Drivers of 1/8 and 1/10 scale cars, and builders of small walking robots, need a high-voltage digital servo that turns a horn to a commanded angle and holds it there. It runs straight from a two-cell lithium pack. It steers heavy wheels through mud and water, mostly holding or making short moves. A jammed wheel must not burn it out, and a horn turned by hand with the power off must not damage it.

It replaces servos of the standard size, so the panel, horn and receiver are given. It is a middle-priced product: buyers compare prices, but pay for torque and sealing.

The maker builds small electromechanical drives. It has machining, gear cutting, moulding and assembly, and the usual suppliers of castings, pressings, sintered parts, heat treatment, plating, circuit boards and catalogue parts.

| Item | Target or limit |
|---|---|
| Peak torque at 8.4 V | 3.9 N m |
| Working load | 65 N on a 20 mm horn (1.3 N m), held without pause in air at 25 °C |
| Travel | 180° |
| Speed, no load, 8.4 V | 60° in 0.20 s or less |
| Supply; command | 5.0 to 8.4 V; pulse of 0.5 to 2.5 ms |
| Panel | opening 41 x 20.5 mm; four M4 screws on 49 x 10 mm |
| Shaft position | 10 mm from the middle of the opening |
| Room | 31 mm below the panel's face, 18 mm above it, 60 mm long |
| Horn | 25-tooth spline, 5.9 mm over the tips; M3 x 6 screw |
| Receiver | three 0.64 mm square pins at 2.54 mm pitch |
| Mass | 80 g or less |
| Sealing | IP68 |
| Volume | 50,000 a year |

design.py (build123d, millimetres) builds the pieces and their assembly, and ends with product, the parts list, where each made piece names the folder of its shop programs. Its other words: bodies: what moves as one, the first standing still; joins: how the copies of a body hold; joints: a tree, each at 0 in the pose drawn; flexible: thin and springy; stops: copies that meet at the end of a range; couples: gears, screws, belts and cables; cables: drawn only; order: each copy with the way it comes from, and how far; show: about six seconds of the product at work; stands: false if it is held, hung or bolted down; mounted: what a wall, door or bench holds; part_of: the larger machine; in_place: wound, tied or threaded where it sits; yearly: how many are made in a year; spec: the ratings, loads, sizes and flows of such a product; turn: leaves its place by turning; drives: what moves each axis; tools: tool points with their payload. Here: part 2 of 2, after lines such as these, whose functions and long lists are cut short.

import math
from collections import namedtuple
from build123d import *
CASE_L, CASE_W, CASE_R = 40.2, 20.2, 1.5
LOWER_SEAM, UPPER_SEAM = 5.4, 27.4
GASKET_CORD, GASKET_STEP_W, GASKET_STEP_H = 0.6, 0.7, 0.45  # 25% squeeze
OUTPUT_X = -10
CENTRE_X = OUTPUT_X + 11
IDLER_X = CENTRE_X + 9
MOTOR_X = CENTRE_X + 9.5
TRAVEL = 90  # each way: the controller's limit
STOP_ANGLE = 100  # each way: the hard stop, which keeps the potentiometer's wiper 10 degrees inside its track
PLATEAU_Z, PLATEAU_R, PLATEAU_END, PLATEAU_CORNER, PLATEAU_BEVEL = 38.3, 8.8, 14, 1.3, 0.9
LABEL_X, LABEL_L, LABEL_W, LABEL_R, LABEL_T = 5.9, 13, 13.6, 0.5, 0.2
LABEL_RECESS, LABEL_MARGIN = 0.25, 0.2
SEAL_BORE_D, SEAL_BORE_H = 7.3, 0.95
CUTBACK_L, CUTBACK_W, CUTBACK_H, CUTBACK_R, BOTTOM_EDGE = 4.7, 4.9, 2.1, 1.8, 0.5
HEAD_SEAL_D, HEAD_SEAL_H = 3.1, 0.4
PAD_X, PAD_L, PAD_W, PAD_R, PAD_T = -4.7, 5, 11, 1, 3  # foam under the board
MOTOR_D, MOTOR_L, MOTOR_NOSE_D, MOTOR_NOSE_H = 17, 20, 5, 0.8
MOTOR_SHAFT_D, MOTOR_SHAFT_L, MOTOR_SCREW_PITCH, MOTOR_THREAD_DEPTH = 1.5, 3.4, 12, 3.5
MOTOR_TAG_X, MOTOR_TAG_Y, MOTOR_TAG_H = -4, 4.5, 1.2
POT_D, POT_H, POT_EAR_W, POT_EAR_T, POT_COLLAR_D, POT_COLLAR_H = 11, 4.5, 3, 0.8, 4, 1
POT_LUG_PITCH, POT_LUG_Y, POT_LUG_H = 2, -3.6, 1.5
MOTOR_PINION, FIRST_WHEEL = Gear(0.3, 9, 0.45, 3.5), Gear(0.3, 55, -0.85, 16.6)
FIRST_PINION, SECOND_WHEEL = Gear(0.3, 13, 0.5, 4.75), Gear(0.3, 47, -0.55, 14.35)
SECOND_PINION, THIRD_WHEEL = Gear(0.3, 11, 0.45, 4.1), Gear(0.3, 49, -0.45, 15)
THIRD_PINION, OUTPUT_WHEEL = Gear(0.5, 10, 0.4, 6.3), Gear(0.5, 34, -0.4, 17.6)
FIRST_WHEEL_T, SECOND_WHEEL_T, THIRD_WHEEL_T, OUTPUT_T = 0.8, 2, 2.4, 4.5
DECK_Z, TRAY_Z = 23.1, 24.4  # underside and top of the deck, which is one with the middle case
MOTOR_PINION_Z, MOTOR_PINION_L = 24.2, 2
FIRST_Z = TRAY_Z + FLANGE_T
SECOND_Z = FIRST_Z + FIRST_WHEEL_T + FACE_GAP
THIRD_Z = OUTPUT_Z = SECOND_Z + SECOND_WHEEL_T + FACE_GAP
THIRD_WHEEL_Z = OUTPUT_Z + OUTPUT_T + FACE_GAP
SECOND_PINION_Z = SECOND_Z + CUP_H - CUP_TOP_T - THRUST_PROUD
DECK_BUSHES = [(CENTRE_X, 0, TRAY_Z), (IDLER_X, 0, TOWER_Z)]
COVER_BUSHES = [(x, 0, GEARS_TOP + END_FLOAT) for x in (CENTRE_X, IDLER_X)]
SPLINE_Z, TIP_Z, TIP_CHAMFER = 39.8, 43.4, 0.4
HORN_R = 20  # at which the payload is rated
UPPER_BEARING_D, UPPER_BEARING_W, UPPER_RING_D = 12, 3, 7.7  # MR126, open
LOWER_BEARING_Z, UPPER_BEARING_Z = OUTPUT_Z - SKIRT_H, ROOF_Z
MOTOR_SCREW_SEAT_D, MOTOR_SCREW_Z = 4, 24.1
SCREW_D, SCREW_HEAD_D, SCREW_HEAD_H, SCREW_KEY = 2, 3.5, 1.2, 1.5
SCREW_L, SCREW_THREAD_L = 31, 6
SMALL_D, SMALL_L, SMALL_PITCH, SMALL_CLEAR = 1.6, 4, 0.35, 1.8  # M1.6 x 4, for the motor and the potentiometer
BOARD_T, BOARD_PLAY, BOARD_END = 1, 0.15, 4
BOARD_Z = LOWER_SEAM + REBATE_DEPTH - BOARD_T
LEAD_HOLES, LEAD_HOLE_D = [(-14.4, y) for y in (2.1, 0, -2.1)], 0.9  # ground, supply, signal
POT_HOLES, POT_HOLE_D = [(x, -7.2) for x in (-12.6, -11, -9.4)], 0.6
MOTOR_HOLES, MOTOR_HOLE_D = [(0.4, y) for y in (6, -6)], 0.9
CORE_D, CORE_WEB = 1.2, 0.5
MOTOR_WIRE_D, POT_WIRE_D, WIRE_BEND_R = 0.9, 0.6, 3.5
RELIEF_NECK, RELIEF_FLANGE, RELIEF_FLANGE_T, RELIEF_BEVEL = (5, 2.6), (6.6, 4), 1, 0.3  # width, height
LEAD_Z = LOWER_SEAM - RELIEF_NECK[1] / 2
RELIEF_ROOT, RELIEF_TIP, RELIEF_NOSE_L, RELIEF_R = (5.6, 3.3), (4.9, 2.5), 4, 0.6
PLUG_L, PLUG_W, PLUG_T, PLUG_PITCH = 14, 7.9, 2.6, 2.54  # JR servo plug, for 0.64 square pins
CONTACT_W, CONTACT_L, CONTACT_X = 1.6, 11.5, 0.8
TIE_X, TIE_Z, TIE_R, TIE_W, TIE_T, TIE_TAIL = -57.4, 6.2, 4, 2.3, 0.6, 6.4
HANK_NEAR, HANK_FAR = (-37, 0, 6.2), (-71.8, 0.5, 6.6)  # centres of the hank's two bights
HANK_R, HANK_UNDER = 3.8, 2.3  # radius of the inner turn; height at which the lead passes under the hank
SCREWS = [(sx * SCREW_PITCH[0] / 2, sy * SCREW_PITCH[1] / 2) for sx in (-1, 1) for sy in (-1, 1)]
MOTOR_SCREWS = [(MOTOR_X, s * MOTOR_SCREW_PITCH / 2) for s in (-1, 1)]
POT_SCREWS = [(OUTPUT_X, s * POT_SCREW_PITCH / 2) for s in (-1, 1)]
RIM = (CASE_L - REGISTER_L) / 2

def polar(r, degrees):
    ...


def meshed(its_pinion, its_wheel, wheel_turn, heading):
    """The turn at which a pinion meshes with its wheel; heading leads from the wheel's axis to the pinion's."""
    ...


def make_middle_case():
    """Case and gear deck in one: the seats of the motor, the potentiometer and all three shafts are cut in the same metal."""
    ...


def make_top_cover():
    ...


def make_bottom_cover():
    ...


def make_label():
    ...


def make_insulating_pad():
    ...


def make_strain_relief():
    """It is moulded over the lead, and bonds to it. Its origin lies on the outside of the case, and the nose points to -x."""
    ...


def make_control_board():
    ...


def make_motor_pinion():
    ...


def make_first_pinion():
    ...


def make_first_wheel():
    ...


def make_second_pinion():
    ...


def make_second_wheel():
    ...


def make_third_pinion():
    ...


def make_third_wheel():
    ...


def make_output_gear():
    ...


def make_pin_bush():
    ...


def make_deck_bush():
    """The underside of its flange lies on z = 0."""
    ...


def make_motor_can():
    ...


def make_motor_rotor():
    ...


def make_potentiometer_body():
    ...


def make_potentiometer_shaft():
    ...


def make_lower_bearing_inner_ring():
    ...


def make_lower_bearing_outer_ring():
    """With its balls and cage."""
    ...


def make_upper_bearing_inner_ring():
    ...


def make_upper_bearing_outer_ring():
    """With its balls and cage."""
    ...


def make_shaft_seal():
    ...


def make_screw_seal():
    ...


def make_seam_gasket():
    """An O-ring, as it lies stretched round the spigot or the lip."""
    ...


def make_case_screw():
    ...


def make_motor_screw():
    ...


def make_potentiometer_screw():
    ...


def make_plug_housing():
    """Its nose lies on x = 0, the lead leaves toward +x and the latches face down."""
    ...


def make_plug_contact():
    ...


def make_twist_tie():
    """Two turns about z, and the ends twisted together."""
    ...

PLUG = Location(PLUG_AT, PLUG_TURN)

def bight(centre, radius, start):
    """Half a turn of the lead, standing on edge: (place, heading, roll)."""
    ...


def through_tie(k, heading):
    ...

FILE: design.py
def lead_core(k):
    """One core of the flat lead, from its hole in the board, through the hank, to its contact. k: 1 ground, 0 supply, -1 signal."""
    hole_x, hole_y = LEAD_HOLES[1 - k]
    inner, outer = HANK_R, HANK_R + CORE_D
    course = [
        (Vector(-CASE_L / 2 + RIM + RELIEF_FLANGE_T, 0, LEAD_Z), 180, 0),
        (Vector(-CASE_L / 2 - RELIEF_FLANGE_T - RELIEF_NOSE_L, 0, LEAD_Z), 180, 0),
        (Vector(HANK_NEAR[0] + 2, 0, HANK_UNDER), 180, 0),
        (Vector(HANK_NEAR[0] - 7, 0, HANK_UNDER), 180, -25),
        through_tie(0, 180), *bight(HANK_FAR, inner, -90),
        through_tie(1, 0), *bight(HANK_NEAR, inner, 90),
        through_tie(-1, 180), *bight(HANK_FAR, outer, -90),
        through_tie(2, 0), *bight(HANK_NEAR, outer, 90),
        through_tie(-2, 195),
    ]
    points = [((hole_x, hole_y, BOARD_Z + 0.1), (0, 0, -1))]
    for place, heading, roll in course:
        across = Vector(*polar(1, heading - 90)) * math.cos(math.radians(roll)) + Vector(0, 0, math.sin(math.radians(roll)))
        points.append((tuple(place + across * k * CORE_D), (*polar(1, heading), 0)))
    into_plug = tuple(-Plane(PLUG).x_dir)
    points += [(tuple((PLUG * Location((x, k * PLUG_PITCH, 0))).position), into_plug) for x in (PLUG_L + 0.5, CONTACT_X + CONTACT_L - 2)]
    return wire(CORE_D, "black plastic", points)


def wire(diameter, finish, points):
    return {"d": diameter, "finish": finish, "through": [["case", list(place), list(way)] for place, way in points]}


def motor_wire(hole, finish):
    x, y = hole
    tag = (MOTOR_X + MOTOR_TAG_X, math.copysign(MOTOR_TAG_Y, y), DECK_Z - MOTOR_L - MOTOR_TAG_H / 2 - 0.1)
    return wire(MOTOR_WIRE_D, finish, [
        (tag, (-1, 0, 0)),
        ((x + WIRE_BEND_R, tag[1], tag[2]), (-1, 0, 0)),
        ((x, (y + tag[1]) / 2, tag[2] + WIRE_BEND_R), (0, math.copysign(0.3, y), 1)),
        ((x, y, BOARD_Z + 0.1), (0, 0, 1)),
    ])


def sensor_wire(k, finish):
    """Laid in an S, so that the board comes out of the case with its wires on."""
    lug_x, lug_z, radius = OUTPUT_X + k * POT_LUG_PITCH, DECK_Z - POT_H - POT_LUG_H, 3 * POT_WIRE_D
    hole_x, hole_y = POT_HOLES[k + 1]
    turn_y = POT_LUG_Y + radius + POT_WIRE_D
    return wire(POT_WIRE_D, finish, [
        ((lug_x, POT_LUG_Y, lug_z), (0, 0, -1)),
        ((lug_x, POT_LUG_Y + radius, lug_z - radius), (0, 1, 0)),
        ((lug_x, turn_y + radius, lug_z - 2 * radius), (0, 0, -1)),
        ((lug_x, turn_y, lug_z - 3 * radius), (0, -1, 0)),
        ((hole_x, hole_y + radius, lug_z - 3 * radius), (0, -1, 0)),
        ((hole_x, hole_y, BOARD_Z + BOARD_T - 0.1), (0, 0, -1)),
    ])


if __name__ == "__main__":
    bush, deck_bush, screw, screw_seal, contact = make_pin_bush(), make_deck_bush(), make_case_screw(), make_screw_seal(), make_plug_contact()
    motor_screw, pot_screw, gasket = make_motor_screw(), make_potentiometer_screw(), make_seam_gasket()
    third_turn = meshed(THIRD_PINION, OUTPUT_WHEEL, 0, 0)
    second_turn = meshed(SECOND_PINION, THIRD_WHEEL, third_turn, 0)
    first_turn = meshed(FIRST_PINION, SECOND_WHEEL, second_turn, 180)
    motor_turn = meshed(MOTOR_PINION, FIRST_WHEEL, first_turn, 0)
    assembly = Compound(children=[
        Location() * make_middle_case(),  # Middle case-1
        Location() * make_top_cover(),  # Top cover-1
        Location() * make_bottom_cover(),  # Bottom cover-1
        Location((LABEL_X, 0, PLATEAU_Z - LABEL_RECESS)) * make_label(),  # Label-1
        Location((PAD_X, 0, BOARD_Z - PAD_T)) * make_insulating_pad(),  # Insulating pad-1
        Location((-CASE_L / 2, 0, LEAD_Z)) * make_strain_relief(),  # Strain relief-1
        Location((0, 0, BOARD_Z)) * make_control_board(),  # Control board-1
        Location((MOTOR_X, 0, DECK_Z)) * make_motor_can(),  # Motor can-1
        Location((MOTOR_X, 0, DECK_Z)) * make_motor_rotor(),  # Motor rotor-1
        Location((MOTOR_X, 0, MOTOR_PINION_Z), motor_turn) * make_motor_pinion(),  # Motor pinion-1
        Location((CENTRE_X, 0, FIRST_Z), first_turn) * make_first_wheel(),  # First wheel-1
        Location((CENTRE_X, 0, FIRST_Z), first_turn) * make_first_pinion(),  # First pinion-1
        Location((IDLER_X, 0, SECOND_Z), second_turn) * make_second_wheel(),  # Second wheel-1
        Location((IDLER_X, 0, SECOND_PINION_Z), second_turn) * make_second_pinion(),  # Second pinion-1
        Location((CENTRE_X, 0, THIRD_WHEEL_Z), third_turn) * make_third_wheel(),  # Third wheel-1
        Location((CENTRE_X, 0, THIRD_Z), third_turn) * make_third_pinion(),  # Third pinion-1
        Location((OUTPUT_X, 0, LOWER_BEARING_Z)) * make_output_gear(),  # Output gear-1
        *[Location(place) * deck_bush for place in DECK_BUSHES],  # Deck bush
        *[Location(place) * bush for place in COVER_BUSHES],  # Pin bush
        Location((OUTPUT_X, 0, LOWER_BEARING_Z)) * make_lower_bearing_inner_ring(),  # Lower bearing inner ring-1
        Location((OUTPUT_X, 0, LOWER_BEARING_Z)) * make_lower_bearing_outer_ring(),  # Lower bearing outer ring-1
        Location((OUTPUT_X, 0, UPPER_BEARING_Z)) * make_upper_bearing_inner_ring(),  # Upper bearing inner ring-1
        Location((OUTPUT_X, 0, UPPER_BEARING_Z)) * make_upper_bearing_outer_ring(),  # Upper bearing outer ring-1
        Location((OUTPUT_X, 0, DECK_Z)) * make_potentiometer_body(),  # Potentiometer body-1
        Location((OUTPUT_X, 0, DECK_Z)) * make_potentiometer_shaft(),  # Potentiometer shaft-1
        *[Location((x, y, MOTOR_SCREW_Z)) * motor_screw for x, y in MOTOR_SCREWS],  # Motor screw
        *[Location((x, y, DECK_Z - POT_EAR_T), (180, 0, 0)) * pot_screw for x, y in POT_SCREWS],  # Potentiometer screw
        *[Location((x, y, CUTBACK_H), (180, 0, 0)) * screw for x, y in SCREWS],  # Case screw
        *[Location((x, y, CUTBACK_H + HEAD_SEAL_H / 2)) * screw_seal for x, y in SCREWS],  # Screw seal
        Location((OUTPUT_X, 0, UPPER_BEARING_Z + UPPER_BEARING_W + SEAL_BORE_H / 2)) * make_shaft_seal(),  # Shaft seal-1
        *[Location((0, 0, seam + GASKET_STEP_H / 2)) * gasket for seam in (UPPER_SEAM, LOWER_SEAM)],  # Seam gasket
        PLUG * make_plug_housing(),  # Plug housing-1
        *[PLUG * Location((CONTACT_X, k * PLUG_PITCH, 0)) * contact for k in (1, 0, -1)],  # Plug contact
        Location((TIE_X, 0, TIE_Z), (-25, 90, 0)) * make_twist_tie(),  # Twist tie-1
    ])

MOTOR = "coreless DC motor 17 x 20, shaft 1.5, 8.4 V, 21000 rpm, stall 19 mN m at 5.2 A"
POTENTIOMETER = "servo potentiometer 11 mm, 5k linear over 220 degrees, slit flatted shaft 3"
LOWER_BEARING = "ball bearing 618/6 open 6 x 13 x 3.5, greased, static rating 440 N"
UPPER_BEARING = "ball bearing MR126 open 6 x 12 x 3, greased, static rating 295 N"
PLUG_UNIT = "servo plug, JR type, 3 crimp sockets at 2.54, gold plated, 3 A running, 5 A brief"
CASE_HARDENED, TOUGH_STEEL, BRONZE, NYLON = "case-hardening steel 16MnCr5", "alloy steel 42CrMo4", "phosphor bronze", "PA6-GF30"


def copies(name, count):
    return [f"{name}-{k + 1}" for k in range(count)]


def put(names, way, travel):
    return {"put": [names] if isinstance(names, str) else names, "from": [0, 0, way], "travel": travel}


def spindle(name, x, **more):
    return {"name": name, "type": "hinge", "on": "case", "moves": name, "at": [x, 0, OUTPUT_Z], "axis": [0, 0, 1], **more}


def mesh(follows, drive, its_pinion, its_wheel, between):
    return {"follows": follows, "drive": drive, "ratio": -its_wheel.teeth / its_pinion.teeth, "between": between}


product = {
    "name": "High-voltage digital servo, 40 kg cm",
    "yearly": 50000,
    "pieces": {
        "Middle case": {"folder": "middle_case", "material": "aluminium 6061-T6", "finish": "#26262a anodised", "inside": "aluminium"},
        "Top cover": {"folder": "top_cover", "material": NYLON, "finish": "#303034 plastic"},
        "Bottom cover": {"folder": "bottom_cover", "material": NYLON, "finish": "#303034 plastic"},
        "Label": {"folder": "label", "material": "PET", "finish": "#4a4a4e plastic"},
        "Insulating pad": {"folder": "insulating_pad", "material": "foam", "finish": "dark grey foam"},
        "Strain relief": {"folder": "strain_relief", "material": "TPU", "finish": "black rubber"},
        "Control board": {"folder": "control_board", "material": "FR4", "finish": "green"},
        "Motor pinion": {"folder": "motor_pinion", "material": "brass C360", "finish": "brass"},
        "First wheel": {"folder": "first_wheel", "material": "aluminium 7075-T6", "finish": "aluminium"},
        "First pinion": {"folder": "first_pinion", "material": TOUGH_STEEL, "finish": "steel"},
        "Second wheel": {"folder": "second_wheel", "material": TOUGH_STEEL, "finish": "steel"},
        "Second pinion": {"folder": "second_pinion", "material": CASE_HARDENED, "finish": "steel"},
        "Third wheel": {"folder": "third_wheel", "material": CASE_HARDENED, "finish": "steel"},
        "Third pinion": {"folder": "third_pinion", "material": CASE_HARDENED, "finish": "steel"},
        "Output gear": {"folder": "output_gear", "material": CASE_HARDENED, "finish": "nickel"},
        "Pin bush": {"folder": "pin_bush", "material": BRONZE, "finish": "bronze"},
        "Deck bush": {"folder": "deck_bush", "material": BRONZE, "finish": "bronze"},
        "Motor can": {"bought": MOTOR, "material": "steel, nickel plated", "finish": "nickel", "grams": 21.5,
                      "threads": [{"male": False, "d": SMALL_D, "pitch": SMALL_PITCH, "from": [0, y, 0], "to": [0, y, -MOTOR_THREAD_DEPTH]} for _, y in MOTOR_SCREWS]},
        "Motor rotor": {"bought": MOTOR, "material": "stainless steel", "finish": "steel", "grams": 0.3},
        "Potentiometer body": {"bought": POTENTIOMETER, "material": "PBT", "finish": "#1f7a5a plastic", "grams": 0.8},
        "Potentiometer shaft": {"bought": POTENTIOMETER, "material": "acetal", "finish": "black plastic", "grams": 0.2},
        "Lower bearing inner ring": {"bought": LOWER_BEARING, "material": "bearing steel", "finish": "steel", "grams": 0.55},
        "Lower bearing outer ring": {"bought": LOWER_BEARING, "material": "bearing steel", "finish": "steel", "grams": 1.35},
        "Upper bearing inner ring": {"bought": UPPER_BEARING, "material": "bearing steel", "finish": "steel", "grams": 0.4},
        "Upper bearing outer ring": {"bought": UPPER_BEARING, "material": "bearing steel", "finish": "steel", "grams": 0.85},
        "Motor screw": {"bought": "ISO7045 M1.6x4"},  # with thread locker
        "Potentiometer screw": {"bought": "ISO4762 M1.6x4"},  # with thread locker
        "Case screw": {"bought": "servo case screw: thread-forming button head socket screw M2 x 31, stainless A2", "material": "stainless steel 304", "finish": "stainless steel", "grams": 0.8,
                       "threads": [{"male": True, "d": SCREW_D, "pitch": -0.4, "from": [0, 0, SCREW_THREAD_L - SCREW_L], "to": [0, 0, -SCREW_L]}]},
        "Screw seal": {"bought": "O-ring 2 x 0.5, NBR 70", "material": "rubber NBR", "finish": "black rubber", "grams": 0.002},
        "Shaft seal": {"bought": "O-ring 5.8 x 0.8, NBR 70", "material": "rubber NBR", "finish": "black rubber", "grams": 0.013},
        "Seam gasket": {"bought": "O-ring 33.5 x 0.6, NBR 70", "material": "rubber NBR", "finish": "black rubber", "grams": 0.04},  # stretched 4%
        "Plug housing": {"bought": PLUG_UNIT, "material": "PA66", "finish": "#303034 plastic", "grams": 0.25},
        "Plug contact": {"bought": PLUG_UNIT, "material": "brass, gold plated", "finish": "gold", "grams": 0.08},
        "Twist tie": {"bought": "twist tie 2.3 x 70, steel wire in PVC", "material": "PVC", "finish": "black plastic", "grams": 0.15, "flexible": True},
    },
    "bodies": {
        "case": ["Middle case-1"],
        "output": ["Output gear-1", "Lower bearing outer ring-1", "Upper bearing inner ring-1", "Potentiometer shaft-1"],
        "gear 3": ["Third wheel-1", "Third pinion-1"],
        "gear 2": ["Second wheel-1", "Second pinion-1"],
        "gear 1": ["First wheel-1", "First pinion-1"],
        "rotor": ["Motor rotor-1", "Motor pinion-1"],
    },
    "joins": [
        ["Motor pinion-1", "Motor rotor-1", "press"],
        ["First pinion-1", "First wheel-1", "press"],
        ["Second pinion-1", "Second wheel-1", "press"],
        ["Third pinion-1", "Third wheel-1", "glue"],  # both are hard: the serration slides in and carries the torque, and retaining compound fills its play
        ["Lower bearing outer ring-1", "Output gear-1", "press"],
        ["Upper bearing outer ring-1", "Top cover-1", "press"],
        *[["Middle case-1", bush, "press"] for bush in copies("Deck bush", 2)],
        *[["Top cover-1", bush, "overmould"] for bush in copies("Pin bush", 2)],
        ["Motor can-1", "Middle case-1", "glue"],  # motor and potentiometer are sealed with adhesive
        ["Potentiometer body-1", "Middle case-1", "glue"],
        ["Label-1", "Top cover-1", "glue"],
        ["Insulating pad-1", "Control board-1", "glue"],
    ],
    "joints": [
        spindle("output", OUTPUT_X, range=[-TRAVEL, TRAVEL]),
        spindle("gear 3", CENTRE_X),
        spindle("gear 2", IDLER_X),
        spindle("gear 1", CENTRE_X),
        spindle("rotor", MOTOR_X),
    ],

    "stops": [{"joint": "output", "at": side * STOP_ANGLE, "between": ["Output gear-1", "Top cover-1"]} for side in (1, -1)],
    "couples": [
        mesh("gear 3", "output", THIRD_PINION, OUTPUT_WHEEL, ["Third pinion-1", "Output gear-1"]),
        mesh("gear 2", "gear 3", SECOND_PINION, THIRD_WHEEL, ["Second pinion-1", "Third wheel-1"]),
        mesh("gear 1", "gear 2", FIRST_PINION, SECOND_WHEEL, ["First pinion-1", "Second wheel-1"]),
        mesh("rotor", "gear 1", MOTOR_PINION, FIRST_WHEEL, ["Motor pinion-1", "First wheel-1"]),
    ],
    # Teeth, journals, bushes and gear 1's bore are greased as they go in: 0.3 g of lithium grease with MoS2, NLGI 2, for a friction of 0.12 or less.
    # Running free: 20000 rpm / 335 = 358 degrees a second, or 0.17 s for 60. Teeth and bushes leave 0.47 degrees of backlash.
    # Holding the rated torque takes 1.1 A at most: 2 W, in a case that sheds 3.
    "drives": [{"joint": "output", "by": ["Motor can-1", "Motor rotor-1"], "rated": 1.3, "peak": 3.9, "speed": 358, "brake": False}],
    # The load acts at the end of the user's horn, which isn't drawn
    "tools": [{"on": "Output gear-1", "at": [OUTPUT_X + HORN_R, 0, TIP_Z], "payload_kg": 6.5}],
    "part_of": "radio-controlled car, boat or robot",
    "stands": False,  # in use it is screwed down by the four holes in its tabs
    "mounted": ["Top cover-1"],
    # Supply: 5.0 to 8.4 V from the receiver, through the plug and the lead (22 AWG): 0.3 A running free, 4.7 A at stall.
    # 5 V, 10 mA: regulator U2 on the board, for the controller U1, the current amplifier U3, the gates of the lower switches and the potentiometer.
    # Motor: H-bridge Q1 to Q4 with drivers Q5, Q6, through two wires of 24 AWG. Shunt R10 and amplifier U3 give U1 the current at 0.5 V an ampere, thermistor R13 the heat of the motor's wall.
    # Potentiometer: U1's converter, through three wires of 30 AWG; R11 pulls an open wiper out of range. Command: the lead's third core, to U1's comparator and timer.
    # U1 is programmed at pad TP1 before the board is varnished. It holds the current to 1.2 A after 1 s of stall, and switches the motor off
    # above 70 C or without a valid angle; its firmware isn't written here
    # There is no brake and no stop button: cutting the supply stops the drive.
    "cables": [
        *[lead_core(k) for k in (1, 0, -1)],
        motor_wire(MOTOR_HOLES[0], "red plastic"), motor_wire(MOTOR_HOLES[1], "black plastic"),
        sensor_wire(-1, "black plastic"), sensor_wire(0, "white plastic"), sensor_wire(1, "red plastic"),
    ],
    "order": [
        {"group": "first gear", "steps": [{"put": ["First wheel-1"]}, put("First pinion-1", 1, 5)]},
        {"group": "second gear", "steps": [{"put": ["Second wheel-1"]}, put("Second pinion-1", 1, 6)]},
        {"group": "third gear", "steps": [{"put": ["Third pinion-1"]}, put("Third wheel-1", 1, 6)]},
        {"group": "motor", "steps": [{"put": ["Motor can-1", "Motor rotor-1"]}, put("Motor pinion-1", 1, 5)]},
        {"group": "output shaft", "steps": [
            {"put": ["Output gear-1"]},
            put(["Lower bearing inner ring-1", "Lower bearing outer ring-1"], -1, 5),
        ]},
        {"group": "top", "steps": [
            {"put": copies("Pin bush", 2)},
            put("Top cover-1", 1, 10),  # not put on: it is moulded over its bushes
            put("Shaft seal-1", -1, 14),
            put(["Upper bearing inner ring-1", "Upper bearing outer ring-1"], -1, 14),
        ]},
        {"group": "board", "steps": [{"put": ["Control board-1"]}, put("Insulating pad-1", -1, 5)]},
        {"group": "bottom", "steps": [
            {"put": ["Bottom cover-1"]},
            put("Strain relief-1", 1, 8),
            put("Seam gasket-2", 1, 8),
            put("@board", 1, 8),
        ]},
        {"put": ["Middle case-1"]},
        put(copies("Deck bush", 2), 1, 9),
        put(["Potentiometer body-1", "Potentiometer shaft-1"], -1, 30),  # its flats are set along the case
        put(copies("Potentiometer screw", 2), -1, 24),
        put("@motor", -1, 24),
        put(copies("Motor screw", 2), 1, 12),
        {"put": ["@first gear"],  # its rim is swung in under the tower, and the tray centres it for the journal of gear 3
         "turn": {"at": [CENTRE_X + FIRST_WHEEL.tip_d / 2, 0, FIRST_Z + FIRST_WHEEL_T], "axis": [0, 1, 0], "angle": 25},
         "path": [[-3.5, 0, 1.6], [0, 0, 15]]},
        put("@second gear", 1, 14),
        put("@output shaft", 1, 12),  # with its finger toward the lead, which lines its slot up with the flats
        put("@third gear", 1, 24),
        put("Seam gasket-1", 1, 20),
        put("@top", 1, 20),  # the shaft seal is greased, and passes the spline's teeth on a thin fitting sleeve, which is then drawn off
        put("@bottom", -1, 16),
        put(copies("Screw seal", 4), -1, 5),
        put(copies("Case screw", 4), -1, 34),
        put("Label-1", 1, 8),
        # The lead comes with its plug and its strain relief on it, and is soldered before the board goes in
        {"put": ["Plug housing-1", *copies("Plug contact", 3)], "from": [-1, 0, 0], "travel": 20},
        {"put": ["Twist tie-1"], "in_place": "tied"},
    ],
    "show": [
        {"move": {"output": TRAVEL}, "seconds": 1.2},
        {"move": {"output": -TRAVEL}, "seconds": 2},
        {"move": {"output": 45}, "seconds": 1.2},
        {"move": {"output": -30}, "seconds": 0.9},
        {"move": {"output": 0}, "seconds": 0.7},
    ],
    "spec": {"grams": 69, "volts": 8.4, "ip": 68, "mates": [["Output gear-1", "M3"]], "loads": [{"joint": "output", "newton_metres": 3.9}]},
}
